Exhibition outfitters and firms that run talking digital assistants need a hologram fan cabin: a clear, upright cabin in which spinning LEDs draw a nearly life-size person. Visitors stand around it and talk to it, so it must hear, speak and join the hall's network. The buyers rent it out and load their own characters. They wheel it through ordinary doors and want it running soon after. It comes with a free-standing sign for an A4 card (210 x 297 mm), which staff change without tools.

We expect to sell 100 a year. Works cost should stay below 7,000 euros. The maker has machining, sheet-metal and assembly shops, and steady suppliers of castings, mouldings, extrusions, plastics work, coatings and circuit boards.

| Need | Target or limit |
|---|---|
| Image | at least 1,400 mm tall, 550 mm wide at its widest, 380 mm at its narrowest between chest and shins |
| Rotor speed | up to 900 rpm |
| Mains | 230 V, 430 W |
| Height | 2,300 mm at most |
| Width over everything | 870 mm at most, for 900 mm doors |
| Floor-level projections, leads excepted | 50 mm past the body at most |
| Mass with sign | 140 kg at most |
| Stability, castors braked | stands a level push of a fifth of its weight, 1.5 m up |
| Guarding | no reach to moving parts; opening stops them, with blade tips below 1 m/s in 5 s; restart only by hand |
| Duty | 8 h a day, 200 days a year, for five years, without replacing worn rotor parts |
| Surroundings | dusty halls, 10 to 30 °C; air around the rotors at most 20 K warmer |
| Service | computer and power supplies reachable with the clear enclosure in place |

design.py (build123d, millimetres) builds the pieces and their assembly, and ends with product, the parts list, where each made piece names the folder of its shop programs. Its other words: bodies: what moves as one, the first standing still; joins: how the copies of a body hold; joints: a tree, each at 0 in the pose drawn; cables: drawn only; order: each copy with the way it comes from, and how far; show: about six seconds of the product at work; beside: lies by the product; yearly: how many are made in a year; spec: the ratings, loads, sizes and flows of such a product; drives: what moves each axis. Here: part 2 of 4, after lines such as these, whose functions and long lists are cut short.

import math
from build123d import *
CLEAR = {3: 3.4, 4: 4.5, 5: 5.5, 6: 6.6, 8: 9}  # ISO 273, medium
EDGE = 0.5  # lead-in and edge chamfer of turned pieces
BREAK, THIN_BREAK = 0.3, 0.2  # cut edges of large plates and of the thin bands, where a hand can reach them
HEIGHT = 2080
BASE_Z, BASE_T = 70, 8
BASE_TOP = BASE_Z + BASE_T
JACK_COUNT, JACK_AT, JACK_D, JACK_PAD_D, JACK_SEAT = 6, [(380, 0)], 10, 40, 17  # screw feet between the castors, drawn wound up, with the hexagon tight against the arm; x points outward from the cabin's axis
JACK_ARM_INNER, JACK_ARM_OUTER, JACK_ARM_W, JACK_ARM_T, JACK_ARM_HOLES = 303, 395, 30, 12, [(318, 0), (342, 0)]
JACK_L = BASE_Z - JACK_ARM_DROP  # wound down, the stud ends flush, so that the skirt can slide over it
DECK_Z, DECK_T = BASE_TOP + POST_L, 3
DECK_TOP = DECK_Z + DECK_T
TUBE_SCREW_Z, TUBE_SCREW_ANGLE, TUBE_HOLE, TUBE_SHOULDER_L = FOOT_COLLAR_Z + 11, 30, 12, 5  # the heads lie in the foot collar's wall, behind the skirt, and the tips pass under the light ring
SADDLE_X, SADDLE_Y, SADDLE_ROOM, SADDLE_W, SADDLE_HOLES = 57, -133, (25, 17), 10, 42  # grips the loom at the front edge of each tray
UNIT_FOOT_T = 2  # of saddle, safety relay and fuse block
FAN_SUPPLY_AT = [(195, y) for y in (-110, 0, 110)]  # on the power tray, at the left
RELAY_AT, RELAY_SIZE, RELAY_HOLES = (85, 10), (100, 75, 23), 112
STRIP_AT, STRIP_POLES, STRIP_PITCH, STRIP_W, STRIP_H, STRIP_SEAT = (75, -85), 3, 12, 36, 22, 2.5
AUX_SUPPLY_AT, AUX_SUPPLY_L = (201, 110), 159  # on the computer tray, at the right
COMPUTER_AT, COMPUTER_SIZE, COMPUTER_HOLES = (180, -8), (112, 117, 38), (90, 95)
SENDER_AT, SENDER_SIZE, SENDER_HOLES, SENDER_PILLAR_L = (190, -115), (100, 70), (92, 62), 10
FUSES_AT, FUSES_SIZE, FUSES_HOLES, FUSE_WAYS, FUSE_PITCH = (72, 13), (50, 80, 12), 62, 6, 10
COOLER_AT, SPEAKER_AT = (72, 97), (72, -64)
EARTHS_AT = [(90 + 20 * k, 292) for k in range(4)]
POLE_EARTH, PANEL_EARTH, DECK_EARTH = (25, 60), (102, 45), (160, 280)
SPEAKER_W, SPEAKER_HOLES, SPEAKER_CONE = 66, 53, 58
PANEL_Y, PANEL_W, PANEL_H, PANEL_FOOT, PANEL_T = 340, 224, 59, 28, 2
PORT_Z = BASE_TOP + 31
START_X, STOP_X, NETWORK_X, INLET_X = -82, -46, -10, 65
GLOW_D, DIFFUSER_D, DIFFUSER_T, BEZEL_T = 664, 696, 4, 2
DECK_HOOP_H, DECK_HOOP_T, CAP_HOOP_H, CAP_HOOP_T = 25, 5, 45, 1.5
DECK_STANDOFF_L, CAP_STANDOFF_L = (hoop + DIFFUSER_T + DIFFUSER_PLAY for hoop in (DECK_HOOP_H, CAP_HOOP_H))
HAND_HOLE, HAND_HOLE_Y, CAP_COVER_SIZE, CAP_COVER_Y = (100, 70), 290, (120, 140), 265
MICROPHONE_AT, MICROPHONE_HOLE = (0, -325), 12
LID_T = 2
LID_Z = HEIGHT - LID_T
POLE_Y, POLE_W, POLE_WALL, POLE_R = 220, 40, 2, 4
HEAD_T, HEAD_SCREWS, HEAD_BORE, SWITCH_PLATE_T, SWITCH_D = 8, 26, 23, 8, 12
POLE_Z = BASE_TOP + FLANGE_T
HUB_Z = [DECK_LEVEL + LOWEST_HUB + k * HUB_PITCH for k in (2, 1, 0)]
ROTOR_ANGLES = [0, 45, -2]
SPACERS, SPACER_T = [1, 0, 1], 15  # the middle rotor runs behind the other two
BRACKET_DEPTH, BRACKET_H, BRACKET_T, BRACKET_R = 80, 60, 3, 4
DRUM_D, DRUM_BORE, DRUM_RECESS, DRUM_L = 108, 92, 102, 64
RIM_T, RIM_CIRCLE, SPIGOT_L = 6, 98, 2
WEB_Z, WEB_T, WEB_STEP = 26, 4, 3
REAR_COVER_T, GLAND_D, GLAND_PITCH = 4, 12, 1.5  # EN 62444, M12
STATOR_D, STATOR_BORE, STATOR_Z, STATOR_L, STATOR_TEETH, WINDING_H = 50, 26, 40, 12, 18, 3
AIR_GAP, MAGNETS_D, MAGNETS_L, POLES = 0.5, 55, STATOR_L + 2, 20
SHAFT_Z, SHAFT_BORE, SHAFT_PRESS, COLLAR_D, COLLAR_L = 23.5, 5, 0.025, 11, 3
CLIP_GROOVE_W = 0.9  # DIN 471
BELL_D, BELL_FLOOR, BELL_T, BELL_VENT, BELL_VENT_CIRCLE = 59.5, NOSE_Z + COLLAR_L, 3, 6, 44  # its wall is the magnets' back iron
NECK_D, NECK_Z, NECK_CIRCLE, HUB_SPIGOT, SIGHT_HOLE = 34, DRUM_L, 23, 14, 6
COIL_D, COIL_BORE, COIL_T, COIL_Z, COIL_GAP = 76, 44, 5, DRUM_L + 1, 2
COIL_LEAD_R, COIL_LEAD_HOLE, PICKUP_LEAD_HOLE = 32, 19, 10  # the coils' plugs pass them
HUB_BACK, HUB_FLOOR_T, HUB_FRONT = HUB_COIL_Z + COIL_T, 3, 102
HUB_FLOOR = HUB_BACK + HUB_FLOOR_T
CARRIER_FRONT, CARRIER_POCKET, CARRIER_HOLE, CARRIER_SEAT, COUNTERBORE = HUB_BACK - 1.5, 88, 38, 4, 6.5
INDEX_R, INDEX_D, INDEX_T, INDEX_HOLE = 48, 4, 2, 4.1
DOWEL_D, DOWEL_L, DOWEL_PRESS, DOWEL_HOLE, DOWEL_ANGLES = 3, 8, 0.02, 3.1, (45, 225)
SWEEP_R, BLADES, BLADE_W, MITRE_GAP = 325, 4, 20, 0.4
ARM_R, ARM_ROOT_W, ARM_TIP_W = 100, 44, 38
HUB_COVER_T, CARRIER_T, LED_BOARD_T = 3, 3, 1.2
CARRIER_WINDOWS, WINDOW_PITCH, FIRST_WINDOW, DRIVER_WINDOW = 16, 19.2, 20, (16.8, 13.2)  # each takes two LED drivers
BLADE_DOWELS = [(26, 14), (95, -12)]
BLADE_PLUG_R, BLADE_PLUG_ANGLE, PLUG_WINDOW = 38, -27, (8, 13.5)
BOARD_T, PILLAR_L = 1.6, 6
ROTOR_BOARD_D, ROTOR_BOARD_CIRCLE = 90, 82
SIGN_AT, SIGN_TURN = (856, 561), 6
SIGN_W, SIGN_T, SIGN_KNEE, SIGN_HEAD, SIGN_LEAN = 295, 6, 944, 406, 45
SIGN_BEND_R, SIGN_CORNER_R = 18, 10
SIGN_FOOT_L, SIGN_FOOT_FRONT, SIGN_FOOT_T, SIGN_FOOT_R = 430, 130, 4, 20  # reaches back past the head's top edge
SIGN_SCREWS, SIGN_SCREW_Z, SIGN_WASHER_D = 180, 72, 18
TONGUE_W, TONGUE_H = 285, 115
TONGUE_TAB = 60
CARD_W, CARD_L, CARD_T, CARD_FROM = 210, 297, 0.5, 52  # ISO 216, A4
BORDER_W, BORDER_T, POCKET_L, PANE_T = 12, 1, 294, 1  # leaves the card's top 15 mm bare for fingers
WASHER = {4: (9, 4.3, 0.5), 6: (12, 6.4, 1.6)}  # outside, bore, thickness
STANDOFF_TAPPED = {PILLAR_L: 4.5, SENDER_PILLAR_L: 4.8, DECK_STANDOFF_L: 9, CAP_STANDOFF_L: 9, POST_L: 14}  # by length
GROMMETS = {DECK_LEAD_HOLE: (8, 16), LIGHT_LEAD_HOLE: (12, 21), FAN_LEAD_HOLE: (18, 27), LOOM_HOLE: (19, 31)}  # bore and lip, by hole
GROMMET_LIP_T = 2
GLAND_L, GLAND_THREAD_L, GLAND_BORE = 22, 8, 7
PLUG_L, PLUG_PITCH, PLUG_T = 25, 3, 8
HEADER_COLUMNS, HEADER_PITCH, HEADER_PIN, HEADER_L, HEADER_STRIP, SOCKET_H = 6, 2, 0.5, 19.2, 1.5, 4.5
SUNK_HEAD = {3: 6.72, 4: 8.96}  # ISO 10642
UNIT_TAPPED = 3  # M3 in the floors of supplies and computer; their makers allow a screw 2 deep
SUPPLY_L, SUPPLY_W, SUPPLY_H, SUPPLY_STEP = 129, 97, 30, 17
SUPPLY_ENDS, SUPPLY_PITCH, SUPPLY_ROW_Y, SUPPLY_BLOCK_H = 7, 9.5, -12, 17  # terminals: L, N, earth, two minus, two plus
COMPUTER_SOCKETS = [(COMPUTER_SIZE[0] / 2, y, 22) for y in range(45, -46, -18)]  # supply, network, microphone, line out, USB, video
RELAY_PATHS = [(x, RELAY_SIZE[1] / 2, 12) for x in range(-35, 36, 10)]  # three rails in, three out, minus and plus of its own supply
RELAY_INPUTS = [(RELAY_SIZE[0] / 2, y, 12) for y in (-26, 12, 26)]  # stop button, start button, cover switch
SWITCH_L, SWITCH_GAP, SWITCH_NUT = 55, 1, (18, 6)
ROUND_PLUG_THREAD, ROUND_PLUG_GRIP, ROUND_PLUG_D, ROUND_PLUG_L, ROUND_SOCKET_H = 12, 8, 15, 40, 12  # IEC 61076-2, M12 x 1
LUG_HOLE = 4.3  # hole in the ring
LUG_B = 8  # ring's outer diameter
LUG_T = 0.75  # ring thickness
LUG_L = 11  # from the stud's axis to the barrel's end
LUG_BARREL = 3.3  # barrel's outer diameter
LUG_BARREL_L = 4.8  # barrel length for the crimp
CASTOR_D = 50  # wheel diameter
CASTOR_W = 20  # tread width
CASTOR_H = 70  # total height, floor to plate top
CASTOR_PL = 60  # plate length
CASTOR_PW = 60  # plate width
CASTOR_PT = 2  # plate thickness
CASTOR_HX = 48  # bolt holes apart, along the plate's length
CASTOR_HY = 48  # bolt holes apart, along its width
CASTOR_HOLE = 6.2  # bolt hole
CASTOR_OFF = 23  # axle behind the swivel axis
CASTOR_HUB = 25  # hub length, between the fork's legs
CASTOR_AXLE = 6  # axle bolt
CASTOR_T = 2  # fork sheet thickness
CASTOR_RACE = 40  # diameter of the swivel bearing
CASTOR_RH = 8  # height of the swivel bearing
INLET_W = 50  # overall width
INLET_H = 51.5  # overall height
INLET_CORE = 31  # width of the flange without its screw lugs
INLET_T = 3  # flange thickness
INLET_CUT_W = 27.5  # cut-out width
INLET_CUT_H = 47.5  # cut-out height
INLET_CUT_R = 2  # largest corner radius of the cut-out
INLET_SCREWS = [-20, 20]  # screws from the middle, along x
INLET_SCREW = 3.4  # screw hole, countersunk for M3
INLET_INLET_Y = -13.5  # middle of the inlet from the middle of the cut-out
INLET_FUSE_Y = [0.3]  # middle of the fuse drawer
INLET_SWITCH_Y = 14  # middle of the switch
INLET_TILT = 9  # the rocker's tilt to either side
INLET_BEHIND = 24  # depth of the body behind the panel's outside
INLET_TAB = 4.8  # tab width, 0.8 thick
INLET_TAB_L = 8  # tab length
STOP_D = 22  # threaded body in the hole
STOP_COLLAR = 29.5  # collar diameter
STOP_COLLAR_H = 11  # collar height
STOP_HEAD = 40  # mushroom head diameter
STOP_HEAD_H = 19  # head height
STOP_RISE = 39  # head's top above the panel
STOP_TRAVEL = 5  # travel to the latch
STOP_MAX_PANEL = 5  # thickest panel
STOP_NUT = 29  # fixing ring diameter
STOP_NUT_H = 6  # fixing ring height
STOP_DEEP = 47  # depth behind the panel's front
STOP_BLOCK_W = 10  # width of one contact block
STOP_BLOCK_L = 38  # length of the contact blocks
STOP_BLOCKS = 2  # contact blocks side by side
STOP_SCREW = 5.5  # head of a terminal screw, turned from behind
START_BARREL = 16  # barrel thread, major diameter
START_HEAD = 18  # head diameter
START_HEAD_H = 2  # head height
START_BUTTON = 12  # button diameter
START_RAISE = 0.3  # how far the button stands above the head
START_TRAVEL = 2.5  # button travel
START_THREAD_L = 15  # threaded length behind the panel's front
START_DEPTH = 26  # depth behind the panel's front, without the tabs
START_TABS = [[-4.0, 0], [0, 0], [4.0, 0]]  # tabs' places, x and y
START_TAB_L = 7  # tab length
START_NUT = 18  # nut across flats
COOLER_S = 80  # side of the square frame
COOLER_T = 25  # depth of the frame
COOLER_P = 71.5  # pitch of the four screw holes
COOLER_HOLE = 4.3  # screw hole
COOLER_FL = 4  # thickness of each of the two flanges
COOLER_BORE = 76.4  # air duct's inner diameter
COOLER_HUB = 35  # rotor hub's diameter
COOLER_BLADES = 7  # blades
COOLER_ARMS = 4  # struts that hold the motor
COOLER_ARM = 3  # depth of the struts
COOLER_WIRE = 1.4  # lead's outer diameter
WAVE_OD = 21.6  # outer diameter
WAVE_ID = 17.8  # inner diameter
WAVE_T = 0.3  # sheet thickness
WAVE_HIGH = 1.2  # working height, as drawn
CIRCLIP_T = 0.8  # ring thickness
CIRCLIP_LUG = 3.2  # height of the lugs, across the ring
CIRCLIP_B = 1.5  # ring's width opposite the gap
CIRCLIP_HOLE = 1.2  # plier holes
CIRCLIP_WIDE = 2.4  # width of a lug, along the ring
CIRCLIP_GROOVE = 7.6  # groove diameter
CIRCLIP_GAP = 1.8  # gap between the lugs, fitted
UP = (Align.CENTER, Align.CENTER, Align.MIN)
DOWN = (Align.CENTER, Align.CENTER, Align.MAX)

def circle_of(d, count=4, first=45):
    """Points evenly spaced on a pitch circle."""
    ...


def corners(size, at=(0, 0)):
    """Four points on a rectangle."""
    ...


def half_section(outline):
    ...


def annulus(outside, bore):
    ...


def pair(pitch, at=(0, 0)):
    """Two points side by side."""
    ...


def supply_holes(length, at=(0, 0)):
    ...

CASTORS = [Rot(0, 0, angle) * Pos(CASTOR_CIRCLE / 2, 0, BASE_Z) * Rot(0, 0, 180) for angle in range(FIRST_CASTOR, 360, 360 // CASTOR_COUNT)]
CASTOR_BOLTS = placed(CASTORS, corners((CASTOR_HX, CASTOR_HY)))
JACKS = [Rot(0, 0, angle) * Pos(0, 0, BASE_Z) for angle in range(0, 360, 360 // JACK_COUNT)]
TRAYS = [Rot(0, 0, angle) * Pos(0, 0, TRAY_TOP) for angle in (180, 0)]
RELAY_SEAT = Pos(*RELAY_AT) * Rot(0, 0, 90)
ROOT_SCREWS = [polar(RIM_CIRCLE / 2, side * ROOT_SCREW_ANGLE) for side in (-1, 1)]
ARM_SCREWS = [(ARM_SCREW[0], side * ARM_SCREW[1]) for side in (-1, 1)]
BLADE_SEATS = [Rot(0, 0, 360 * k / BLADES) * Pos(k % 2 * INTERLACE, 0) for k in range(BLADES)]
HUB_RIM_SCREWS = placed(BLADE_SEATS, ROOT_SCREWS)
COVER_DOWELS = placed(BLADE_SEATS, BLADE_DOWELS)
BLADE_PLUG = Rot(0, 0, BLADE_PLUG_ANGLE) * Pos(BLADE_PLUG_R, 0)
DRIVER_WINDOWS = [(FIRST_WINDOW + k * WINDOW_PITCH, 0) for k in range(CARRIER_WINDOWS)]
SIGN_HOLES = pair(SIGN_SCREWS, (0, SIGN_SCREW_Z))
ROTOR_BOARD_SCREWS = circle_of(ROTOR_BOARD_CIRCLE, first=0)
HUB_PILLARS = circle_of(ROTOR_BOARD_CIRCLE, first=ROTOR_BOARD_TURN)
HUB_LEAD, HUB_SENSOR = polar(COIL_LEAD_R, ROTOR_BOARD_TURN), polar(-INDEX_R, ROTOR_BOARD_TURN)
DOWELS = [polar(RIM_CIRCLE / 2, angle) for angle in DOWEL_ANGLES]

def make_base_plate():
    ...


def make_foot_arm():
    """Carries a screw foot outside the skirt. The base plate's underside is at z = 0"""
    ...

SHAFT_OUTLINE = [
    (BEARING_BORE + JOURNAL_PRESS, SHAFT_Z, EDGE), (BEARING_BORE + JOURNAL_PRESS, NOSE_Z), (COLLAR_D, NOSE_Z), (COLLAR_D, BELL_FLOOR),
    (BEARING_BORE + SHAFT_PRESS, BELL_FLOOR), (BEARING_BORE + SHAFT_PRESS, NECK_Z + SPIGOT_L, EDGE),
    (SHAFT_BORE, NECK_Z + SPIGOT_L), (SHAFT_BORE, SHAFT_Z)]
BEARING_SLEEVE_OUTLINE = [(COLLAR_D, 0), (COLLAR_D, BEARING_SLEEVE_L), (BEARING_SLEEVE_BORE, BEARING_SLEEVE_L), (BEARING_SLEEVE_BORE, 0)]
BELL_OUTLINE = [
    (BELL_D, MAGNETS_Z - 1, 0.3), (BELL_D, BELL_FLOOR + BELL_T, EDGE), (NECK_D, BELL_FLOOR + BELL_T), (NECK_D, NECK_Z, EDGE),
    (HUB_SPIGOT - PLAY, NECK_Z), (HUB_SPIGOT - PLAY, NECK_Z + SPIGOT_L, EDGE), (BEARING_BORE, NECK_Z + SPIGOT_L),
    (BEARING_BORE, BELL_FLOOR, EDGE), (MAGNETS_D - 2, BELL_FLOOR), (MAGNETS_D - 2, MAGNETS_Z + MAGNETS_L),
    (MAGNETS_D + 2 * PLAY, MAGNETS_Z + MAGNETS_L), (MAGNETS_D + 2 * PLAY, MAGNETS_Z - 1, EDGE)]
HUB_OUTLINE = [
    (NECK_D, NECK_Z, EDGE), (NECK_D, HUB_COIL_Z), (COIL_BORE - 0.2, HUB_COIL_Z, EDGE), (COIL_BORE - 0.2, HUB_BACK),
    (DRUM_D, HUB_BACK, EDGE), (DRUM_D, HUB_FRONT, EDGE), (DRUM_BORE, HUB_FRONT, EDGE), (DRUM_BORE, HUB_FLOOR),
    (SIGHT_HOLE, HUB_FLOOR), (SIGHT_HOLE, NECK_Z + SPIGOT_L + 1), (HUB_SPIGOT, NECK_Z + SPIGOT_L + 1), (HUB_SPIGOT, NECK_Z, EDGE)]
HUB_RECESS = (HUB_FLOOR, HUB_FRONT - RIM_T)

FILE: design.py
def make_rotor_shaft():
    """Hollow: the video beam runs through it."""
    with BuildPart() as shaft:
        revolve(half_section(SHAFT_OUTLINE), Axis.Z)
        extrude(Pos(0, 0, WEB_Z - CLIP_GROOVE_W) * annulus(COLLAR_D, CIRCLIP_GROOVE), CLIP_GROOVE_W, mode=Mode.SUBTRACT)
    return shaft.part


def make_bearing_sleeve():
    """Between the inner rings: the rear bearing is pressed home against it."""
    with BuildPart() as sleeve:
        revolve(half_section(BEARING_SLEEVE_OUTLINE), Axis.Z)
    return sleeve.part


def make_motor_bell():
    with BuildPart() as bell:
        revolve(half_section(BELL_OUTLINE), Axis.Z)
        with Locations(*circle_of(NECK_CIRCLE)):
            Hole(3 / 2)
        with Locations(*circle_of(BELL_VENT_CIRCLE, 8)):
            Hole(BELL_VENT / 2)
    return bell.part


def make_hub():
    """The rotor is trimmed with balancing putty in the recess behind the rim."""
    with BuildPart() as hub:
        revolve(half_section(HUB_OUTLINE), Axis.Z)
        with Locations((0, 0, HUB_RECESS[0])):
            Cylinder(DRUM_RECESS / 2, HUB_RECESS[1] - HUB_RECESS[0], align=UP, mode=Mode.SUBTRACT)
        with Locations(*circle_of(NECK_CIRCLE)):
            Hole(CLEAR[3] / 2)
        with Locations((0, 0, HUB_FRONT)):
            with Locations(*HUB_RIM_SCREWS):
                Hole(3 / 2, RIM_T)
            with Locations(*DOWELS):
                Hole((DOWEL_D - DOWEL_PRESS) / 2, RIM_T)
        with Locations((0, 0, HUB_FLOOR)):
            with Locations(*HUB_PILLARS):
                Hole(3 / 2, HUB_FLOOR_T)
            with Locations(HUB_LEAD):
                Hole(PICKUP_LEAD_HOLE / 2, HUB_FLOOR_T)
            with Locations(HUB_SENSOR):
                Hole(INDEX_HOLE / 2, HUB_FLOOR_T)
    return hub.part


def arm():
    """One arm of the cross, along x."""
    with BuildSketch() as sketch:
        Polygon((ARM_ROOT_W, -ARM_ROOT_W / 2), (ARM_R, -ARM_TIP_W / 2), (ARM_R, ARM_TIP_W / 2), (ARM_ROOT_W, ARM_ROOT_W / 2), align=None)
        fillet(sketch.vertices().group_by(Axis.X)[-1], 4)
    return sketch.sketch


def make_hub_cover():
    with BuildPart() as cover:
        with BuildSketch():
            Circle(DRUM_D / 2)
            add([seat * ARM for seat in BLADE_SEATS])
            with Locations(*BLADE_SEATS), Locations(BLADE_PLUG):
                RectangleRounded(*PLUG_WINDOW, 1.5, mode=Mode.SUBTRACT)
        extrude(amount=HUB_COVER_T)
        with Locations(*BLADE_SEATS), Locations(*ROOT_SCREWS, *ARM_SCREWS):
            Hole(CLEAR[3] / 2)
        with Locations(*DOWELS):
            Hole(DOWEL_HOLE / 2)
        with Locations(*COVER_DOWELS):
            Hole((DOWEL_D - DOWEL_PRESS) / 2)
    return cover.part


def blade_outline():
    """A quarter of the hub's face, an arm and the slim blade: four of them close the rotor's front."""
    with BuildSketch() as sketch:
        Polygon((MITRE_GAP, 0), (MITRE_GAP + DRUM_D, -DRUM_D), (MITRE_GAP + DRUM_D, DRUM_D), align=None)
        Circle(DRUM_D / 2, mode=Mode.INTERSECT)
        add(ARM)
        with Locations(((SWEEP_R + DRUM_D / 2) / 2, 0)):
            SlotOverall(SWEEP_R - DRUM_D / 2, BLADE_W)
        fillet(sketch.vertices().sort_by_distance((ARM_R, 0))[:2], 4)
        with Locations(*ROOT_SCREWS, *ARM_SCREWS):
            Circle(CLEAR[3] / 2, mode=Mode.SUBTRACT)
        with Locations(*BLADE_DOWELS):
            Circle(DOWEL_HOLE / 2, mode=Mode.SUBTRACT)
    return sketch.sketch


ARM = arm()


def make_blade_carrier():
    """A ladder: the driver chips on the board's back stand in its windows, in the air stream."""
    with BuildPart() as carrier:
        extrude(blade_outline(), CARRIER_T)
        with BuildSketch():
            with Locations(*DRIVER_WINDOWS):
                RectangleRounded(*DRIVER_WINDOW, 1.5)
            with Locations(BLADE_PLUG):
                RectangleRounded(*PLUG_WINDOW, 1.5)
        extrude(amount=CARRIER_T, mode=Mode.SUBTRACT)
    return carrier.part


def make_led_board():
    with BuildPart() as board:
        extrude(blade_outline(), LED_BOARD_T)
    return board.part


def make_rotor_board():
    with BuildPart() as board:
        Cylinder(ROTOR_BOARD_D / 2, BOARD_T, align=UP)
        with Locations(*ROTOR_BOARD_SCREWS):
            Hole(CLEAR[3] / 2)
        with Locations((COIL_LEAD_R, 0)):
            Hole(PICKUP_LEAD_HOLE / 2)
    return board.part


# ---------------------------------------------------------------- Sign stand

# On the head's face: x across, y up the slope from the knee, z toward the reader
SIGN_FACE = Pos(0, 0, SIGN_KNEE) * Rot(90 - SIGN_LEAN, 0, 0)


def is_sharp(edge, part):
    """Its two faces don't run into each other."""
    first, second = (face.normal_at(edge @ 0.5) for face in part.faces() if edge in face.edges())
    return first.get_angle(second) > 45


def make_sign_upright():
    inside = (SIGN_T, SIGN_KNEE - SIGN_T * math.tan(math.radians(SIGN_LEAN / 2)))
    tip = [(SIGN_FACE * Pos(0, SIGN_HEAD, z)).position for z in (-SIGN_T, 0)]
    with BuildPart() as upright:
        with BuildSketch(Plane.YZ) as side:
            Polygon((0, SIGN_FOOT_T), (SIGN_T, SIGN_FOOT_T), inside, *[(p.Y, p.Z) for p in tip], (0, SIGN_KNEE), align=None)
            fillet(side.vertices().sort_by_distance((0, SIGN_KNEE))[0], SIGN_BEND_R + SIGN_T)
            fillet(side.vertices().sort_by_distance(inside)[0], SIGN_BEND_R)
        extrude(amount=SIGN_W / 2, both=True)
        fillet(upright.edges().filter_by(Axis.X, reverse=True).group_by(Axis.Z)[-1], SIGN_CORNER_R)
        chamfer([edge for edge in upright.edges() if is_sharp(edge, upright)], BREAK)
        with Locations(Plane.XZ), Locations(*SIGN_HOLES):
            Hole(CLEAR[6] / 2)
    return upright.part


def make_sign_foot():
    with BuildPart() as foot:
        with BuildSketch():
            with Locations((0, SIGN_FOOT_L / 2 - SIGN_FOOT_FRONT)):
                RectangleRounded(SIGN_W, SIGN_FOOT_L, SIGN_FOOT_R)
            with Locations((0, -SIGN_FOOT_T / 2)):  # locates the tongue
                Rectangle(TONGUE_TAB + 0.3, SIGN_FOOT_T + 0.3, mode=Mode.SUBTRACT)
        extrude(amount=SIGN_FOOT_T)
    return foot.part


def make_sign_tongue():
    with BuildPart() as tongue:
        with BuildSketch() as blank:
            Rectangle(TONGUE_W, TONGUE_H, align=(Align.CENTER, Align.MIN))
            fillet(blank.vertices().group_by(Axis.Y)[-1], SIGN_FOOT_R)
            Rectangle(TONGUE_TAB, SIGN_FOOT_T - 1, align=(Align.CENTER, Align.MAX))
        extrude(amount=SIGN_FOOT_T)
        with Locations((0, SIGN_SCREW_Z - SIGN_FOOT_T)), GridLocations(SIGN_SCREWS, 0, 2, 1):
            Hole(CLEAR[6] / 2)
    return tongue.part


def make_sign_border():
    """A U of adhesive tape; the card slides in from above."""
    with BuildPart() as border:
        with BuildSketch():
            with Locations((0, POCKET_L / 2 - BORDER_W)):
                RectangleRounded(CARD_W + 2 + 2 * BORDER_W, POCKET_L, 3)
            Rectangle(CARD_W + 2, POCKET_L, align=(Align.CENTER, Align.MIN), mode=Mode.SUBTRACT)
        extrude(amount=BORDER_T)
    return border.part


def make_sign_pane():
    with BuildPart() as pane:
        with BuildSketch():
            with Locations((0, POCKET_L / 2 - BORDER_W)):
                RectangleRounded(CARD_W + 2 + 2 * BORDER_W, POCKET_L, 3)
        extrude(amount=PANE_T)
    return pane.part


def make_sign_card():
    with BuildPart() as card:
        Box(CARD_W, CARD_L, CARD_T, align=(Align.CENTER, Align.MIN, Align.MIN))
    return card.part


# ---------------------------------------------------------------- Bought: fasteners

def hexagon(across_flats, z=0):
    with BuildSketch(Plane.XY.offset(z)) as sketch:
        RegularPolygon(across_flats / 2, 6, major_radius=False)
    return sketch.sketch


def make_cap_screw(d, length):
    """ISO 4762."""
    head, key = {3: (5.5, 2.5), 4: (7, 3), 6: (10, 5), 8: (13, 6)}[d]
    with BuildPart() as screw:
        revolve(half_section([(0, -length), (d, -length, d / 10), (d, 0), (head, 0), (head, d, d / 10), (0, d)]), Axis.Z)
        extrude(hexagon(key, d), -0.55 * d, mode=Mode.SUBTRACT)
    return screw.part


def make_button_screw(d, length):
    """ISO 7380."""
    head, key = {3: (5.7, 2), 4: (7.6, 2.5), 6: (10.5, 4)}[d]
    high = 0.55 * d
    dome = [(head, 0), (head, 0.15 * high), (0.9 * head, 0.42 * high), (0.68 * head, 0.78 * high), (0.42 * head, high)]
    with BuildPart() as screw:
        revolve(half_section([(0, -length), (d, -length, d / 10), (d, 0), *dome, (0, high)]), Axis.Z)
        extrude(hexagon(key, high), -0.6 * high, mode=Mode.SUBTRACT)
    return screw.part


def make_countersunk_screw(d, length):
    """ISO 10642."""
    with BuildPart() as screw:
        revolve(half_section([(0, -length), (d, -length, d / 10), (d, (d - SUNK_HEAD[d]) / 2), (SUNK_HEAD[d], 0), (0, 0)]), Axis.Z)
        extrude(hexagon({3: 2, 4: 2.5}[d]), -0.43 * d, mode=Mode.SUBTRACT)
    return screw.part


def make_shoulder_screw():
    """Head and M5 thread as ISO 7379: it seats on the hoop, and stands as a peg in the foot collar's wide hole."""
    seat, tip = -TUBE_SHOULDER_L, -TUBE_SHOULDER_L - 9.5
    with BuildPart() as screw:
        revolve(half_section([(0, tip), (5, tip, 0.5), (5, seat), (5.98, seat), (5.98, 0), (10, 0), (10, 4.5, 0.5), (0, 4.5)]), Axis.Z)
        extrude(hexagon(3, 4.5), -2.5, mode=Mode.SUBTRACT)
    return screw.part


def make_switch_nut():
    """ISO 4035, M12 x 1."""
    with BuildPart() as nut:
        extrude(hexagon(SWITCH_NUT[0]), SWITCH_NUT[1])
        Hole(SWITCH_D / 2)
    return nut.part


def make_lock_nut(d):
    """ISO 10511."""
    flats, body, high = {3: (5.5, 2.4, 4), 4: (7, 3.2, 5), 6: (10, 5.2, 7)}[d]
    with BuildPart() as nut:
        extrude(hexagon(flats), body)
        Cylinder(0.46 * flats, high, align=UP)
        Hole(d / 2)
    return nut.part


def make_dome_nut():
    """DIN 1587, M6."""
    with BuildPart() as nut:
        Cylinder(4.75, 12, align=UP)
        fillet(nut.edges().group_by(Axis.Z)[-1], 4.5)
        extrude(hexagon(10), 4.8)
        Hole(6 / 2, 7.2)
    return nut.part


def make_washer(d):
    """ISO 7089, or DIN 137 pressed flat."""
    with BuildPart() as washer:
        extrude(annulus(*WASHER[d][:2]), WASHER[d][2])
    return washer.part


def make_standoff(d, length, stud=0):
    """Tapped at the top; at the bottom a stud, or tapped too."""
    with BuildPart() as standoff:
        extrude(hexagon({3: 5.5, 6: 10}[d]), length)
        if stud:
            Cylinder(d / 2, stud, align=DOWN)
        with Locations(*[(0, 0, z) for z in ([length] if stud else [0, length])]):
            Hole(d / 2, STANDOFF_TAPPED[length])
    return standoff.part


def make_grommet(hole, wall=POLE_WALL):
    """For a wall that lies under z = 0."""
    bore, lip = GROMMETS[hole]
    with BuildPart() as grommet:
        with Locations((0, 0, 0), (0, 0, -wall - GROMMET_LIP_T)):
            Cylinder(lip / 2, GROMMET_LIP_T, align=UP)
        fillet(grommet.edges(), 0.4 * GROMMET_LIP_T)
        Cylinder(hole / 2, wall, align=DOWN)
        Hole(bore / 2)
    return grommet.part


def make_gland():
    """It grips a fan's two leads in their common sleeve, and is on them before their plugs are crimped."""
    with BuildPart() as gland:
        revolve(half_section([(0, -GLAND_THREAD_L), (GLAND_D, -GLAND_THREAD_L), (GLAND_D, 5.5), (16.8, 5.5), (16.8, GLAND_L, 2.4), (0, GLAND_L)]), Axis.Z)
        extrude(hexagon(15), 3.5)
        Hole(GLAND_BORE / 2)
    return gland.part


def make_line_plug(columns):
    """A keyed plug and socket of two rows, latched together; the wires run along z."""
    with BuildPart() as plug:
        Box(columns * PLUG_PITCH + 4, PLUG_T, PLUG_L - 8, align=UP)
        Box(columns * PLUG_PITCH + 1, PLUG_T - 1, PLUG_L, align=UP)
        with Locations((0, PLUG_T / 2, PLUG_L - 9)):
            Box(3.4, 5, 12)  # latch
    return plug.part


def header_pins():
    with BuildSketch() as sketch, GridLocations(HEADER_PITCH, HEADER_PITCH, 2, HEADER_COLUMNS):
        Rectangle(HEADER_PIN, HEADER_PIN)
    return sketch.sketch


def make_blade_header():
    """It stands on the LED board's back and enters its socket as the blade slides down its dowels."""
    with BuildPart() as header:
        extrude(header_pins(), HEADER_L)
        with Locations((0, 0, 0), (0, 0, HEADER_L - SOCKET_H - HEADER_STRIP)):
            Box(2 * HEADER_PITCH, HEADER_COLUMNS * HEADER_PITCH, HEADER_STRIP, align=UP)
    return header.part


def make_blade_socket():
    with BuildPart() as socket:
        Box(2 * HEADER_PITCH, HEADER_COLUMNS * HEADER_PITCH, SOCKET_H, align=UP)
        extrude(header_pins(), SOCKET_H, mode=Mode.SUBTRACT)
    return socket.part


def make_loom_saddle():
    with BuildPart() as saddle:
        with BuildSketch():
            SlotCenterToCenter(SADDLE_HOLES, SADDLE_W)
        extrude(amount=UNIT_FOOT_T)
        Box(SADDLE_ROOM[0] + 2 * UNIT_FOOT_T, SADDLE_W, SADDLE_ROOM[1] + UNIT_FOOT_T, align=UP)
        Box(SADDLE_ROOM[0], SADDLE_W, SADDLE_ROOM[1], align=UP, mode=Mode.SUBTRACT)
        with Locations(*pair(SADDLE_HOLES)):
            Hole(CLEAR[4] / 2)
    return saddle.part


def make_pin(d, length):
    """A dowel, a disc magnet or a potted sensor."""
    with BuildPart() as pin:
        Cylinder(d / 2, length, align=UP)
        chamfer(pin.edges().filter_by(GeomType.CIRCLE), 0.2)
    return pin.part


def make_ring(outside, bore, length, edge=0):
    """A bearing's ring, a gasket or a light strip."""
    with BuildPart() as ring:
        extrude(annulus(outside, bore), length)
        if edge:
            chamfer(ring.edges().filter_by(GeomType.CIRCLE), edge)
    return ring.part


# ---------------------------------------------------------------- Bought: motor and coils

def make_stator():
    with BuildPart() as stator:
        extrude(annulus(STATOR_D, STATOR_BORE), STATOR_L)
        chamfer(stator.edges().filter_by(GeomType.CIRCLE).group_by(SortBy.RADIUS)[0], 0.3)
        with PolarLocations(STATOR_D / 2, STATOR_TEETH):
            Box(4, 1.6, STATOR_L, align=UP, mode=Mode.SUBTRACT)  # slot mouths
    return stator.part


def make_stator_windings():
    with BuildPart() as windings:
        for stack, end in ((0, -WINDING_H), (STATOR_L, STATOR_L + WINDING_H)):
            revolve(half_section([(STATOR_BORE + 6, stack), (STATOR_D - 5, stack), (STATOR_D - 5, end, 1), (STATOR_BORE + 6, end, 1)]), Axis.Z)
            with Locations((0, 0, end)), PolarLocations((STATOR_D + STATOR_BORE) / 4, STATOR_TEETH):
                Box(10, 0.8, 1.5 * WINDING_H, mode=Mode.SUBTRACT)  # between the coils
    return windings.part


def make_rotor_magnets():
    bore = STATOR_D + 2 * AIR_GAP
    with BuildPart() as magnets:
        revolve(half_section([(bore, 0), (MAGNETS_D, 0, 0.3), (MAGNETS_D, MAGNETS_L, 0.3), (bore, MAGNETS_L)]), Axis.Z)
        with PolarLocations(bore / 2, POLES):
            Box(2.6, 0.8, MAGNETS_L, align=UP, mode=Mode.SUBTRACT)  # between the poles
    return magnets.part


def make_induction_coil():
    """A litz winding potted in a ferrite trough, open toward +z."""
    with BuildPart() as coil:
        revolve(half_section([(COIL_BORE, 0, 0.4), (COIL_D, 0, 0.4), (COIL_D, COIL_T), (COIL_BORE, COIL_T)]), Axis.Z)
        extrude(Pos(0, 0, COIL_T) * annulus(COIL_D - 4, COIL_BORE + 4), -0.5, mode=Mode.SUBTRACT)
    return coil.part


# ---------------------------------------------------------------- Bought: electrics in the base

def make_supply(length):
    edge = length / 2 - SUPPLY_STEP  # the case ends here, the terminals begin
    with BuildPart() as supply:
        Box(length, SUPPLY_W, UNIT_TAPPED + 2, align=UP)
        with Locations((-SUPPLY_STEP / 2, 0)):
            Box(length - SUPPLY_STEP, SUPPLY_W, SUPPLY_H, align=UP)
        with Locations((edge + SUPPLY_STEP / 2 - 1, SUPPLY_ROW_Y)):
            Box(SUPPLY_STEP - 2, SUPPLY_ENDS * SUPPLY_PITCH, SUPPLY_BLOCK_H, align=UP)
            with GridLocations(0, SUPPLY_PITCH, 1, SUPPLY_ENDS + 1):
                Box(SUPPLY_STEP - 2, 1.5, SUPPLY_H - 5, align=UP)  # barriers
            with GridLocations(0, SUPPLY_PITCH, 1, SUPPLY_ENDS):
                Cylinder(3.3, SUPPLY_BLOCK_H + 2.5, align=UP)  # terminal screws
        with Locations((-SUPPLY_STEP / 2, 0, SUPPLY_H)), GridLocations(10, 0, 10, 1):
            Box(4, SUPPLY_W - 20, 2, mode=Mode.SUBTRACT)  # vents
        with Locations(*supply_holes(length)):
            Hole(3 / 2, UNIT_TAPPED)
    return supply.part


def make_computer():
    """A case with a tapped floor and a row of sockets in one side."""
    with BuildPart() as computer:
        with BuildSketch():
            RectangleRounded(*COMPUTER_SIZE[:2], 6)
        extrude(amount=COMPUTER_SIZE[2])
        with Locations((0, 0, COMPUTER_SIZE[2])), GridLocations(8, 0, 9, 1):
            Box(3, COMPUTER_SIZE[1] / 2, 2, mode=Mode.SUBTRACT)  # vents
        with Locations(*COMPUTER_SOCKETS):
            Box(9, 9, 7, mode=Mode.SUBTRACT)
        with Locations(*corners(COMPUTER_HOLES)):
            Hole(3 / 2, UNIT_TAPPED)
    return computer.part


def make_safety_relay():
    with BuildPart() as relay:
        Box(*RELAY_SIZE, align=UP)
        with BuildSketch():
            SlotCenterToCenter(RELAY_HOLES, 10)
        extrude(amount=UNIT_FOOT_T)
        with Locations(*RELAY_PATHS, *RELAY_INPUTS):
            Box(7, 7, 7, mode=Mode.SUBTRACT)  # plug-in spring terminals
        with Locations(*pair(RELAY_HOLES)):
            Hole(CLEAR[4] / 2)
    return relay.part


def make_fuse_block():
    """A minus and a plus tab for each way, and for the feed in the middle."""
    with BuildPart() as block:
        Box(*FUSES_SIZE, align=UP)
        with BuildSketch():
            SlotCenterToCenter(FUSES_HOLES, 10)
        extrude(amount=UNIT_FOOT_T)
        with Locations((0, 0, FUSES_SIZE[2])):
            with GridLocations(FUSES_SIZE[0] - 14, FUSE_PITCH, 2, FUSE_WAYS + 1):
                Box(6.3, 0.8, 12)
            with Locations(*[(0, k * FUSE_PITCH) for k in range(-FUSE_WAYS // 2, FUSE_WAYS // 2 + 1) if k]):
                Box(14, 3, 14)  # fuses
        with Locations(*pair(FUSES_HOLES)):
            Hole(CLEAR[4] / 2)
    return block.part

def make_terminal_strip():
    """Each pole has four spring clamps, one for each wire."""
    with BuildPart() as strip:
        Box(STRIP_POLES * STRIP_PITCH, STRIP_W, STRIP_H - 3, align=UP)
        with GridLocations(STRIP_PITCH / 2, STRIP_W - 12, 2 * STRIP_POLES, 2):
            Box(4.5, 8, STRIP_H, align=UP)  # push buttons
        with Locations((0, 0, STRIP_H)), Locations(*pair(STRIP_PITCH)):
            CounterBoreHole(CLEAR[3] / 2, COUNTERBORE / 2, STRIP_H - STRIP_SEAT)
    return strip.part


def make_loudspeaker():
    """It lies face down on z = 0."""
    with BuildPart() as speaker:
        with BuildSketch():
            RectangleRounded(SPEAKER_W, SPEAKER_W, 6)
        extrude(amount=3)
        revolve(half_section([(0, 3), (SPEAKER_CONE + 2, 3), (36, 19), (45, 19), (45, 33, 1), (0, 33)]), Axis.Z)
        Cone(SPEAKER_CONE / 2, 8, 12, align=UP, mode=Mode.SUBTRACT)
        with GridLocations(SPEAKER_HOLES, SPEAKER_HOLES, 2, 2):
            Hole(3.6 / 2)
    return speaker.part


def make_microphone():
    """A capsule in a rubber holder that buttons into the cap lid."""
    with BuildPart() as microphone:
        revolve(half_section([(0, -7), (10, -7), (15, -LID_T - 0.1), (MICROPHONE_HOLE, -LID_T - 0.1), (MICROPHONE_HOLE, 0),
                              (16, 0), (16, 1.5, 0.8), (6, 1.5), (6, 0), (0, 0)]), Axis.Z)
    return microphone.part


def make_round_socket():
    """M12, IEC 61076-2, X-coded, with an M16 x 1.5 panel thread."""
    with BuildPart() as socket:
        extrude(hexagon(19), 4)
        Cylinder(ROUND_PLUG_D / 2, ROUND_SOCKET_H, align=UP)
        Cylinder(16 / 2, 10, align=DOWN)
        with Locations((0, 0, ROUND_SOCKET_H)):
            Hole(ROUND_PLUG_THREAD / 2, ROUND_PLUG_GRIP + 1)
    return socket.part


def make_round_plug():
    """M12, moulded onto its lead, which leaves along +z."""
    with BuildPart() as plug:
        revolve(half_section([(0, 0), (ROUND_PLUG_D, 0, EDGE), (ROUND_PLUG_D, 12), (12, 12), (12, 28), (8, ROUND_PLUG_L), (0, ROUND_PLUG_L)]), Axis.Z)
        Hole(ROUND_PLUG_THREAD / 2, ROUND_PLUG_GRIP)
    return plug.part


def make_socket_nut():
    with BuildPart() as nut:
        extrude(hexagon(19, -PANEL_T), -3)
        Hole(16 / 2)
    return nut.part


# ---------------------------------------------------------------- Bought: catalogue units

def make_earth_lug():
    with BuildPart() as lug:
        with BuildSketch():
            Circle(LUG_B / 2)
            Rectangle(LUG_L - LUG_BARREL_L + 0.6, 0.85 * LUG_BARREL, align=(Align.MIN, Align.CENTER))  # the neck, which runs into the barrel
            Circle(LUG_HOLE / 2, mode=Mode.SUBTRACT)
        extrude(amount=LUG_T)
        with BuildSketch(Plane.YZ.offset(LUG_L)), Locations((0, LUG_BARREL / 2)):
            Circle(LUG_BARREL / 2)
            Circle(LUG_BARREL / 2 - LUG_T, mode=Mode.SUBTRACT)
        extrude(amount=-LUG_BARREL_L)
    return lug.part


def make_castor_plate():
    with BuildPart() as plate:
        with Locations((0, 0, -CASTOR_PT / 2)):
            Box(CASTOR_PL, CASTOR_PW, CASTOR_PT)
        fillet(plate.edges().filter_by(Axis.Z), 2.5 * CASTOR_PT)
        with GridLocations(CASTOR_HX, CASTOR_HY, 2, 2):
            Hole(CASTOR_HOLE / 2)
        with Locations((0, 0, -CASTOR_PT)):  # upper ball race
            Cone(0.36 * CASTOR_RACE, 0.46 * CASTOR_RACE, 0.45 * CASTOR_RH, rotation=(180, 0, 0), align=UP)
        floor = CASTOR_PT + CASTOR_RH + CASTOR_T
        with Locations((0, 0, -floor / 2 - 0.2)):  # king pin, riveted under the fork
            Cylinder(CASTOR_AXLE / 2 + 1, floor + 0.4 - CASTOR_PT)
        with Locations((0, 0, -floor - 0.2)):
            Cone(0.8 * CASTOR_AXLE + 1, 0.6 * CASTOR_AXLE, 0.3 * CASTOR_AXLE, rotation=(180, 0, 0), align=UP)
        Cylinder(0.8 * CASTOR_AXLE, CASTOR_PT, mode=Mode.SUBTRACT)  # the pin's head lies sunk in the plate
    return plate.part


def make_castor_fork():
    top, axle = -CASTOR_PT - CASTOR_RH, CASTOR_D / 2 - CASTOR_H
    with BuildPart() as fork:
        with BuildSketch(Plane.YZ):  # bent sheet: a crown and two legs
            with Locations((0, top - CASTOR_H)):
                RectangleRounded(CASTOR_HUB + 2 * CASTOR_T, 2 * CASTOR_H, 2.5 * CASTOR_T)
                RectangleRounded(CASTOR_HUB, 2 * CASTOR_H - 2 * CASTOR_T, 1.5 * CASTOR_T, mode=Mode.SUBTRACT)
        extrude(amount=2 * CASTOR_D, both=True)
        with BuildSketch(Plane.XZ):  # outline from the side
            with Locations((-CASTOR_OFF, axle)):
                Circle(1.3 * CASTOR_AXLE)
            with Locations((0, top - CASTOR_RH / 2)):
                Rectangle(CASTOR_RACE, CASTOR_RH)
            with Locations((-CASTOR_OFF - 0.2 * CASTOR_D, axle + 0.49 * CASTOR_D + 6)):
                Circle(5)
            make_hull()
        extrude(amount=CASTOR_D, both=True, mode=Mode.INTERSECT)
        with Locations((-CASTOR_RACE / 2 - CASTOR_D, 0, top)):  # the crown is open above the pedal
            Box(2 * CASTOR_D, CASTOR_HUB, 6 * CASTOR_T, mode=Mode.SUBTRACT)
        with Locations((0, 0, top)):  # lower ball race
            Cone(CASTOR_RACE / 2, 0.46 * CASTOR_RACE, 0.5 * CASTOR_RH, align=UP)
        with Locations((0, 0, top)):
            Cylinder(CASTOR_AXLE / 2 + 1.1, 3 * CASTOR_RH, mode=Mode.SUBTRACT)
        with Locations(Location((-CASTOR_OFF, 0, axle), (90, 0, 0))):
            Cylinder(CASTOR_AXLE / 2, CASTOR_HUB + 2 * CASTOR_T + 1.6 * CASTOR_AXLE)
        for side in (-1, 1):  # bolt head and nut
            with BuildSketch(Plane((-CASTOR_OFF, side * (CASTOR_HUB / 2 + CASTOR_T), axle), (1, 0, 0), (0, side, 0))):
                RegularPolygon(0.8 * CASTOR_AXLE, 6, major_radius=False)
            extrude(amount=0.65 * CASTOR_AXLE)
        with Locations(Location((-CASTOR_OFF - 0.2 * CASTOR_D, 0, axle + 0.49 * CASTOR_D + 6), (90, 0, 0))):
            Cylinder(2.5, CASTOR_HUB + 2 * CASTOR_T + 2)  # the pedal's rivet
    return fork.part


def make_castor_wheel():
    with BuildPart() as wheel:
        with Locations(Location((-CASTOR_OFF, 0, CASTOR_D / 2 - CASTOR_H), (90, 0, 0))):
            Cylinder(CASTOR_D / 2, CASTOR_W)
        fillet(wheel.edges().filter_by(GeomType.CIRCLE), 0.16 * CASTOR_W)
        for side in (-1, 1):
            with Locations(Location((-CASTOR_OFF, side * CASTOR_W / 2, CASTOR_D / 2 - CASTOR_H), (90, 0, 0))):
                Cylinder(0.38 * CASTOR_D, 0.06 * CASTOR_W, mode=Mode.SUBTRACT)  # the rim lies in from the tread
                Cylinder(0.33 * CASTOR_D, 0.6 * CASTOR_W, mode=Mode.SUBTRACT)
        with Locations(Location((-CASTOR_OFF, 0, CASTOR_D / 2 - CASTOR_H), (90, 0, 0))):
            Cylinder(0.9 * CASTOR_AXLE + 2, CASTOR_HUB - 0.4)
            Cylinder(CASTOR_AXLE / 2 + 0.1, 2 * CASTOR_HUB, mode=Mode.SUBTRACT)
    return wheel.part


def make_castor_pedal():
    x, z = -CASTOR_OFF - 0.2 * CASTOR_D, 0.99 * CASTOR_D - CASTOR_H + 6  # its rivet in the fork
    tip = -CASTOR_OFF - CASTOR_D / 2 - 22.7
    with BuildPart() as pedal:
        with BuildSketch(Plane.XZ):
            with Locations((x, z)):
                Circle(4)
            with Locations((x - 0.18 * CASTOR_D, z - 2)):
                Circle(1.3)
            make_hull()
        extrude(amount=CASTOR_HUB / 2 - 0.4, both=True)
        with BuildSketch(Plane.XZ):  # tread plate for the foot
            with Locations((x - 0.18 * CASTOR_D, z - 2), (tip, z - 0.1 * CASTOR_D)):
                Circle(1.3)
            make_hull()
        extrude(amount=CASTOR_HUB / 2 - 0.4, both=True)
        with Locations(Location((x, 0, z), (90, 0, 0))):
            Cylinder(2.6, 2 * CASTOR_HUB, mode=Mode.SUBTRACT)
    return pedal.part


def make_screw_foot():
    """It stands on z = 0, and a spanner turns it above the pad."""
    with BuildPart() as foot:
        revolve(half_section([(0, 0), (JACK_PAD_D, 0, 0.5), (JACK_PAD_D, 5, 1), (18, 10), (JACK_D, 10), (JACK_D, JACK_L, 1), (0, JACK_L)]), Axis.Z)
        extrude(hexagon(14, 10), JACK_SEAT - 10)
    return foot.part


def make_mains_inlet():
    floor = INLET_T - 16.5  # the pins stand on it
    with BuildPart() as inlet:
        with BuildSketch():
            RectangleRounded(INLET_CORE, INLET_H, 2)
            for x in INLET_SCREWS:
                with Locations((x, 0)):
                    Circle(INLET_W / 2 - abs(x))
            make_hull()
        extrude(amount=INLET_T)
        with BuildSketch():
            RectangleRounded(INLET_CUT_W - 0.4, INLET_CUT_H - 0.4, INLET_CUT_R + 0.3)
        extrude(amount=-INLET_BEHIND)
        with BuildSketch(Plane.XY.offset(INLET_T)):
            with Locations((0, INLET_INLET_Y)):
                Polygon((-12.3, -8.3), (12.3, -8.3), (12.3, 3.3), (7.3, 8.3), (-7.3, 8.3), (-12.3, 3.3), align=None)
        extrude(amount=-16.5, mode=Mode.SUBTRACT)
        with Locations((-7, INLET_INLET_Y - 2, floor - 0.5), (7, INLET_INLET_Y - 2, floor - 0.5), (0, INLET_INLET_Y + 2, floor - 0.5)):
            Box(2, 4, 15.5, align=UP)
        with Locations((-7, INLET_INLET_Y - 2, -INLET_BEHIND), (7, INLET_INLET_Y - 2, -INLET_BEHIND), (0, INLET_INLET_Y + 2, -INLET_BEHIND), *[(x, INLET_SWITCH_Y + y, -INLET_BEHIND) for x in (-4, 4) for y in (-3.5, 3.5)]):
            Box(0.8, INLET_TAB, 2 * INLET_TAB_L)
        with Locations((0, INLET_SWITCH_Y, INLET_T)):
            Box(19.2, 13, 18, mode=Mode.SUBTRACT)  # the rocker's well
        for x in INLET_SCREWS:
            with Locations((x, 0, INLET_T)):
                CounterSinkHole(INLET_SCREW / 2, 3.2)
        for y in INLET_FUSE_Y:
            with BuildSketch(Plane.XY.offset(INLET_T)):
                with Locations((0, y)):
                    Rectangle(24, 8)
                    Rectangle(23, 7, mode=Mode.SUBTRACT)
                with Locations((0, y - 3)):
                    Rectangle(7, 2)  # notch to pull the drawer out
            extrude(amount=-1.5, mode=Mode.SUBTRACT)
    return inlet.part


def make_inlet_rocker():
    with BuildPart() as rocker:
        with BuildSketch(Plane.XZ):
            Polygon((-8.8, 3.2), (0, 1.8), (8.8, 3.2), (8.2, -3), (-8.2, -3), align=None)
        extrude(amount=6.3, both=True)
    return rocker.part.moved(Location((0, INLET_SWITCH_Y, INLET_T - 1), (0, -INLET_TILT, 0)))


def make_stop_body():
    with BuildPart() as body:
        Cylinder(STOP_COLLAR / 2, STOP_COLLAR_H, align=UP)
        fillet(body.edges().group_by(Axis.Z)[-1], 1.2)
        Cylinder(STOP_D / 2, STOP_MAX_PANEL + STOP_NUT_H + 2, rotation=(180, 0, 0), align=UP)
        with Locations((0, 0, STOP_COLLAR_H)):
            Cylinder(0.41 * STOP_D + 0.15, 2 * STOP_TRAVEL + 2, mode=Mode.SUBTRACT)  # the head's stem slides here
    return body.part


def make_stop_head():
    with BuildPart() as head:
        with Locations((0, 0, STOP_RISE - STOP_HEAD_H / 2)):
            Cylinder(STOP_HEAD / 2, STOP_HEAD_H)
        fillet(head.edges().group_by(Axis.Z)[-1], 0.5 * STOP_HEAD_H)
        fillet(head.edges().group_by(Axis.Z)[0], 1.5)
        with Locations((0, 0, STOP_COLLAR_H - 0.8)):
            Cylinder(0.41 * STOP_D, STOP_RISE - STOP_COLLAR_H - 2, align=UP)
        with BuildSketch(Plane.XY.offset(STOP_RISE)):  # arrows that show the way to turn
            for a in (0, 120, 240):
                SlotArc(CenterArc((0, 0), 0.19 * STOP_HEAD, a, 60), 0.035 * STOP_HEAD)
                with Locations(Location((0.19 * STOP_HEAD * math.cos(math.radians(a)), 0.19 * STOP_HEAD * math.sin(math.radians(a)), 0), (0, 0, a + 30))):
                    RegularPolygon(0.07 * STOP_HEAD, 3)
        extrude(amount=-0.7, mode=Mode.SUBTRACT)
    return head.part


def make_stop_nut():
    with BuildPart() as nut:
        with Locations((0, 0, -PANEL_T - STOP_NUT_H / 2)):
            Cylinder(STOP_NUT / 2, STOP_NUT_H)
            with PolarLocations(STOP_NUT / 2, 12):
                Cylinder(0.05 * STOP_NUT, STOP_NUT_H, mode=Mode.SUBTRACT)
            Cylinder(STOP_D / 2, STOP_NUT_H, mode=Mode.SUBTRACT)
    return nut.part


def make_stop_contacts():
    top = -STOP_MAX_PANEL - STOP_NUT_H - 2
    with BuildPart() as contacts:
        with Locations((0, 0, top - 3)):
            Box(STOP_COLLAR, STOP_COLLAR, 6)  # coupling on the body's end
        fillet(contacts.edges().filter_by(Axis.Z), 2)
        with Locations((0, 0, (top - 6 - STOP_DEEP) / 2)):
            with GridLocations(STOP_BLOCK_W, 0, STOP_BLOCKS, 1):
                Box(STOP_BLOCK_W - 0.3, STOP_BLOCK_L, STOP_DEEP + top - 6)
        with GridLocations(STOP_BLOCK_W, STOP_BLOCK_L, STOP_BLOCKS, 2):
            with Locations((0, 0, 8 - STOP_DEEP)):
                Box(4.5, 12, 4.5, mode=Mode.SUBTRACT)  # the wire goes in at the block's end
        with GridLocations(STOP_BLOCK_W, STOP_BLOCK_L - 10, STOP_BLOCKS, 2):
            with Locations((0, 0, -STOP_DEEP)):
                Cylinder(STOP_SCREW / 2 + 0.5, 6, mode=Mode.SUBTRACT)
            with Locations((0, 0, 2.2 - STOP_DEEP)):
                Cylinder(STOP_SCREW / 2, 2.4)  # terminal screw, sunk
            with Locations((0, 0, 1 - STOP_DEEP)):
                Box(STOP_SCREW, 1, 1.6, mode=Mode.SUBTRACT)
    return contacts.part


def make_start_body():
    with BuildPart() as body:
        with Locations((0, 0, START_HEAD_H / 2)):
            Cylinder(START_HEAD / 2, START_HEAD_H)
        chamfer(body.edges().sort_by(Axis.Z)[-1], 0.8)
        with Locations((0, 0, -START_THREAD_L / 2)):
            Cylinder(START_BARREL / 2, START_THREAD_L)
        with Locations((0, 0, -START_DEPTH / 2)):
            Cylinder(START_BARREL / 2 - 1, START_DEPTH)  # plastic switch block
        with Locations(*[(x, y, -START_DEPTH - START_TAB_L / 2) for x, y in START_TABS]):
            Box(0.5, 2.8, START_TAB_L)
        with Locations(*[Location((x, y, -START_DEPTH - START_TAB_L + 2), (0, 90, 0)) for x, y in START_TABS]):
            Cylinder(0.6, 1, mode=Mode.SUBTRACT)
        with Locations((0, 0, START_HEAD_H - 2.6 - START_TRAVEL)):
            Cylinder(START_BUTTON / 2 + 0.1, 9, align=UP, mode=Mode.SUBTRACT)
    return body.part


def make_start_button():
    with BuildPart() as button:
        with Locations((0, 0, START_HEAD_H - 2.5)):
            Cylinder(START_BUTTON / 2, 2.5 + START_RAISE, align=UP)
        fillet(button.edges().sort_by(Axis.Z)[-1], 0.25)
    return button.part


def make_start_nut():
    with BuildPart() as nut:
        with BuildSketch(Plane.XY.offset(-PANEL_T)):
            RegularPolygon(START_NUT / 2, 6, major_radius=False)
            Circle(START_BARREL / 2 + 0.04, mode=Mode.SUBTRACT)
        extrude(amount=-3)
    return nut.part


def make_cooler_frame():
    with BuildPart() as frame:
        with BuildSketch(Plane.XY, Plane.XY.offset(COOLER_T - COOLER_FL)):
            RectangleRounded(COOLER_S, COOLER_S, (COOLER_S - COOLER_P) * 0.42)
        extrude(amount=COOLER_FL)
        with GridLocations(COOLER_P, COOLER_P, 2, 2):
            Cylinder(COOLER_HOLE / 2 + 1.6, COOLER_T, align=UP)  # ribs carry the screws' load
        with Locations((0, 0, COOLER_T / 2)):
            Cylinder(COOLER_S / 2 - 0.2, COOLER_T)
            Cylinder(COOLER_BORE / 2, COOLER_T, mode=Mode.SUBTRACT)
        with Locations((0, 0, COOLER_ARM / 2)):
            Cylinder(COOLER_HUB / 2, COOLER_ARM)  # motor's base, with the circuit board inside
        reach = (COOLER_BORE + 1 - COOLER_HUB) / 2 + 1
        for k in range(COOLER_ARMS):
            with Locations(Location((0, 0, 0), (0, 0, 360 / COOLER_ARMS * k - 90)) * Location((COOLER_HUB / 2 - 1 + reach / 2, 0, COOLER_ARM / 2))):
                Box(reach, 2 * COOLER_WIRE + 1.4, COOLER_ARM)
        with Locations(*[(x, y, COOLER_T / 2) for x in (-COOLER_P / 2, COOLER_P / 2) for y in (-COOLER_P / 2, COOLER_P / 2)]):
            Cylinder(COOLER_HOLE / 2, COOLER_T, mode=Mode.SUBTRACT)
        with Locations((0, -COOLER_HUB / 2 + 1 - COOLER_S / 2, COOLER_WIRE / 2)):
            Box(2 * COOLER_WIRE + 0.1, COOLER_S, COOLER_WIRE + 0.1, mode=Mode.SUBTRACT)  # the leads' channel, out through the flange
    return frame.part


def make_cooler_rotor():
    low, high = COOLER_ARM + 0.4, COOLER_T - 0.5
    tall, tip = high - low - 0.8, COOLER_BORE / 2 - 0.012 * COOLER_S - 0.1
    with BuildPart() as blade:
        for r, lean in ((COOLER_HUB / 2 - 0.6, 48), (tip + 2, 28)):
            c, s = math.cos(math.radians(lean)), math.sin(math.radians(lean))
            half = tall / s / 2 * 0.94
            with BuildSketch(Plane((r, 0, (low + high) / 2), (0, c, s), (1, 0, 0))):
                with BuildLine():
                    ThreePointArc((-half, 0), (0, half * 0.14 + 0.5 + COOLER_S / 150), (half, 0))
                    ThreePointArc((half, 0), (0, half * 0.14), (-half, 0))
                make_face()
        loft()
        with Locations((0, 0, (low + high) / 2)):
            Cylinder(tip, high - low, mode=Mode.INTERSECT)
    with BuildPart() as rotor:
        with Locations((0, 0, (low + high) / 2)):
            Cylinder(COOLER_HUB / 2, high - low)
        fillet(rotor.edges().group_by(Axis.Z)[-1], COOLER_HUB * 0.04)
        for k in range(COOLER_BLADES):
            add(blade.part.rotate(Axis.Z, 360 / COOLER_BLADES * k))
    return rotor.part


def wave_helper(radius):
    turns = [math.radians(10 * i) for i in range(36)]
    wave = (WAVE_HIGH - WAVE_T) / 2
    return Edge.make_spline([(radius * math.cos(a), radius * math.sin(a), wave + wave * math.cos(3 * a)) for a in turns], periodic=True)


def make_wave_washer():
    with BuildPart() as washer:
        sheet = Face.make_surface_from_curves(wave_helper(WAVE_ID / 2), wave_helper(WAVE_OD / 2))  # the waved underside
        extrude(sheet, amount=WAVE_T, dir=(0, 0, 1))
    return washer.part


def make_circlip_ring():
    inner = CIRCLIP_GROOVE / 2  # it sits on the groove's floor
    across = CIRCLIP_GAP / 2 + CIRCLIP_WIDE / 2  # from the middle to a plier hole
    with BuildPart() as ring:
        with BuildSketch() as flat:
            with Locations((0, 0.2 * CIRCLIP_B)):
                Circle(inner + 0.8 * CIRCLIP_B)  # off centre: the ring thins towards its lugs
            with Locations((-across, -0.6 * inner), (across, -0.6 * inner)):
                Rectangle(CIRCLIP_WIDE, inner + CIRCLIP_LUG, align=(Align.CENTER, Align.MAX))
            Circle(inner + CIRCLIP_LUG, mode=Mode.INTERSECT)
            Circle(inner, mode=Mode.SUBTRACT)
            Rectangle(CIRCLIP_GAP, inner + 2 * CIRCLIP_LUG, align=(Align.CENTER, Align.MAX), mode=Mode.SUBTRACT)
            fillet(flat.vertices(), 0.15 * CIRCLIP_B)
            down = math.sqrt((inner + CIRCLIP_LUG - CIRCLIP_HOLE) ** 2 - across**2)
            with Locations((-across, -down), (across, -down)):
                Circle(CIRCLIP_HOLE / 2, mode=Mode.SUBTRACT)  # for the pliers
        extrude(amount=CIRCLIP_T)
    return ring.part


# ---------------------------------------------------------------- Places

FLIP = Rot(180, 0, 0)
TO_VIEWER = Rot(90, 0, 0)
POLE_FRONT = POLE_Y - POLE_W / 2
ON_POLE = [Pos(0, POLE_FRONT, z) * TO_VIEWER for z in HUB_Z]
BRACKETS = [place * Pos(0, 0, count * SPACER_T) for place, count in zip(ON_POLE, SPACERS)]
FANS = [place * Pos(0, 0, BRACKET_DEPTH + REAR_COVER_T) for place in BRACKETS]
ROTORS = [place * Rot(0, 0, angle) for place, angle in zip(FANS, ROTOR_ANGLES)]
ARMS = [place * seat for place in ROTORS for seat in BLADE_SEATS]
FAN_PLUGS = [place * Pos(0, 0, 14) for place in BRACKETS]
CAP_PLUG = Pos(0, HAND_HOLE_Y - PLUG_L / 2, LID_Z - CAP_HOOP_H + PLUG_T / 2) * Rot(0, 0, 180) * TO_VIEWER  # it lies on the diffuser, under the hand hole
MICROPHONE = Pos(*MICROPHONE_AT, HEIGHT)
PANEL = Pos(0, PANEL_Y, PORT_Z) * Rot(-90, 0, 0)
START, NETWORK = (PANEL * Pos(x, 0, 0) for x in (START_X, NETWORK_X))
SWITCH = Pos(0, POLE_Y, LID_Z - SWITCH_GAP - SWITCH_L)
SWITCH_PLUG = SWITCH * Pos(0, 0, ROUND_PLUG_GRIP) * FLIP
INLET, STOP = (PANEL * Pos(x, 0, 0) * Rot(0, 0, 90) for x in (INLET_X, STOP_X))
SUPPLIES = [TRAYS[0] * Pos(*at) for at in FAN_SUPPLY_AT]
AUX_SUPPLY, COMPUTER, FUSES, SPEAKER = (TRAYS[1] * Pos(*at) for at in (AUX_SUPPLY_AT, COMPUTER_AT, FUSES_AT, SPEAKER_AT))
SENDER = TRAYS[1] * Pos(*SENDER_AT, SENDER_PILLAR_L)
COOLING_FAN = TRAYS[1] * Pos(*COOLER_AT, COOLER_T) * Rot(0, 180, 0)
RELAY, STRIP = TRAYS[0] * RELAY_SEAT, TRAYS[0] * Pos(*STRIP_AT) * Rot(0, 0, 180)
# Earth lugs lie on seats that are masked in the paint shop: screwed into base plate and pole flange, bolted through panel and deck
PLATE_EARTHS = [Pos(*at, BASE_TOP) * Rot(0, 0, -90) for at in EARTHS_AT] + [Pos(0, POLE_Y, POLE_Z) * Pos(*POLE_EARTH) * Rot(0, 0, -60)]
SHEET_EARTHS = [Pos(0, PANEL_Y - PANEL_T, BASE_TOP) * TO_VIEWER * Pos(*PANEL_EARTH) * Rot(0, 0, -90), Pos(*DECK_EARTH, DECK_Z) * FLIP]
DECK_BOX = Pos(0, 0, DECK_TOP)
CAP_BOX = Pos(0, 0, LID_Z) * Rot(0, 180, 0)  # the same light box, hanging from the lid
HOOP_EDGES = [DECK_BOX * Pos(0, 0, DECK_HOOP_H), CAP_BOX * Pos(0, 0, CAP_HOOP_H)]
BEZELS = [DECK_BOX * Pos(0, 0, DECK_STANDOFF_L), CAP_BOX * Pos(0, 0, CAP_STANDOFF_L)]
DIFFUSERS = [HOOP_EDGES[0], BEZELS[1] * Pos(0, 0, -DIFFUSER_T)]  # the deck's lies on its hoop, the cap's on its bezel
SIGN = Pos(*SIGN_AT) * Rot(0, 0, SIGN_TURN)
POCKET = SIGN * SIGN_FACE * Pos(0, CARD_FROM, 0)
FLOOR = [Location()]
DRIVE_BOARD = Pos(0, 0, WEB_Z - PILLAR_L) * FLIP  # its parts face the rear cover
DRIVE_FACE = WEB_Z - PILLAR_L - BOARD_T
ROTOR_FACE = HUB_FLOOR + PILLAR_L + BOARD_T


def spread(frames, piece, z=0, points=((0, 0),), turn=Location()):
    """Copies of a piece at the same points of each frame."""
    return [frame * Pos(x, y, z) * turn * piece for frame in frames for x, y in points]


def on_trays(patterns):
    return [tray * Pos(*at) for tray, points in zip(TRAYS, patterns) for at in points]


if __name__ == "__main__":
    assembly = Compound(children=[
        Pos(0, 0, BASE_Z) * make_base_plate(),  # Base plate-1
        *spread(CASTORS, make_castor_plate()),  # Castor plate
        *spread(CASTORS, make_castor_fork()),  # Castor fork
        *spread(CASTORS, make_castor_wheel()),  # Castor wheel
        *spread(CASTORS, make_castor_pedal()),  # Castor pedal
        *spread(FLOOR, make_cap_screw(6, 8), BASE_Z - CASTOR_PT, CASTOR_BOLTS, FLIP),  # Castor screw
        *spread(JACKS, make_foot_arm()),  # Foot arm
        *spread(JACKS, make_cap_screw(6, 20), -JACK_ARM_T, JACK_ARM_HOLES, FLIP),  # Foot arm screw
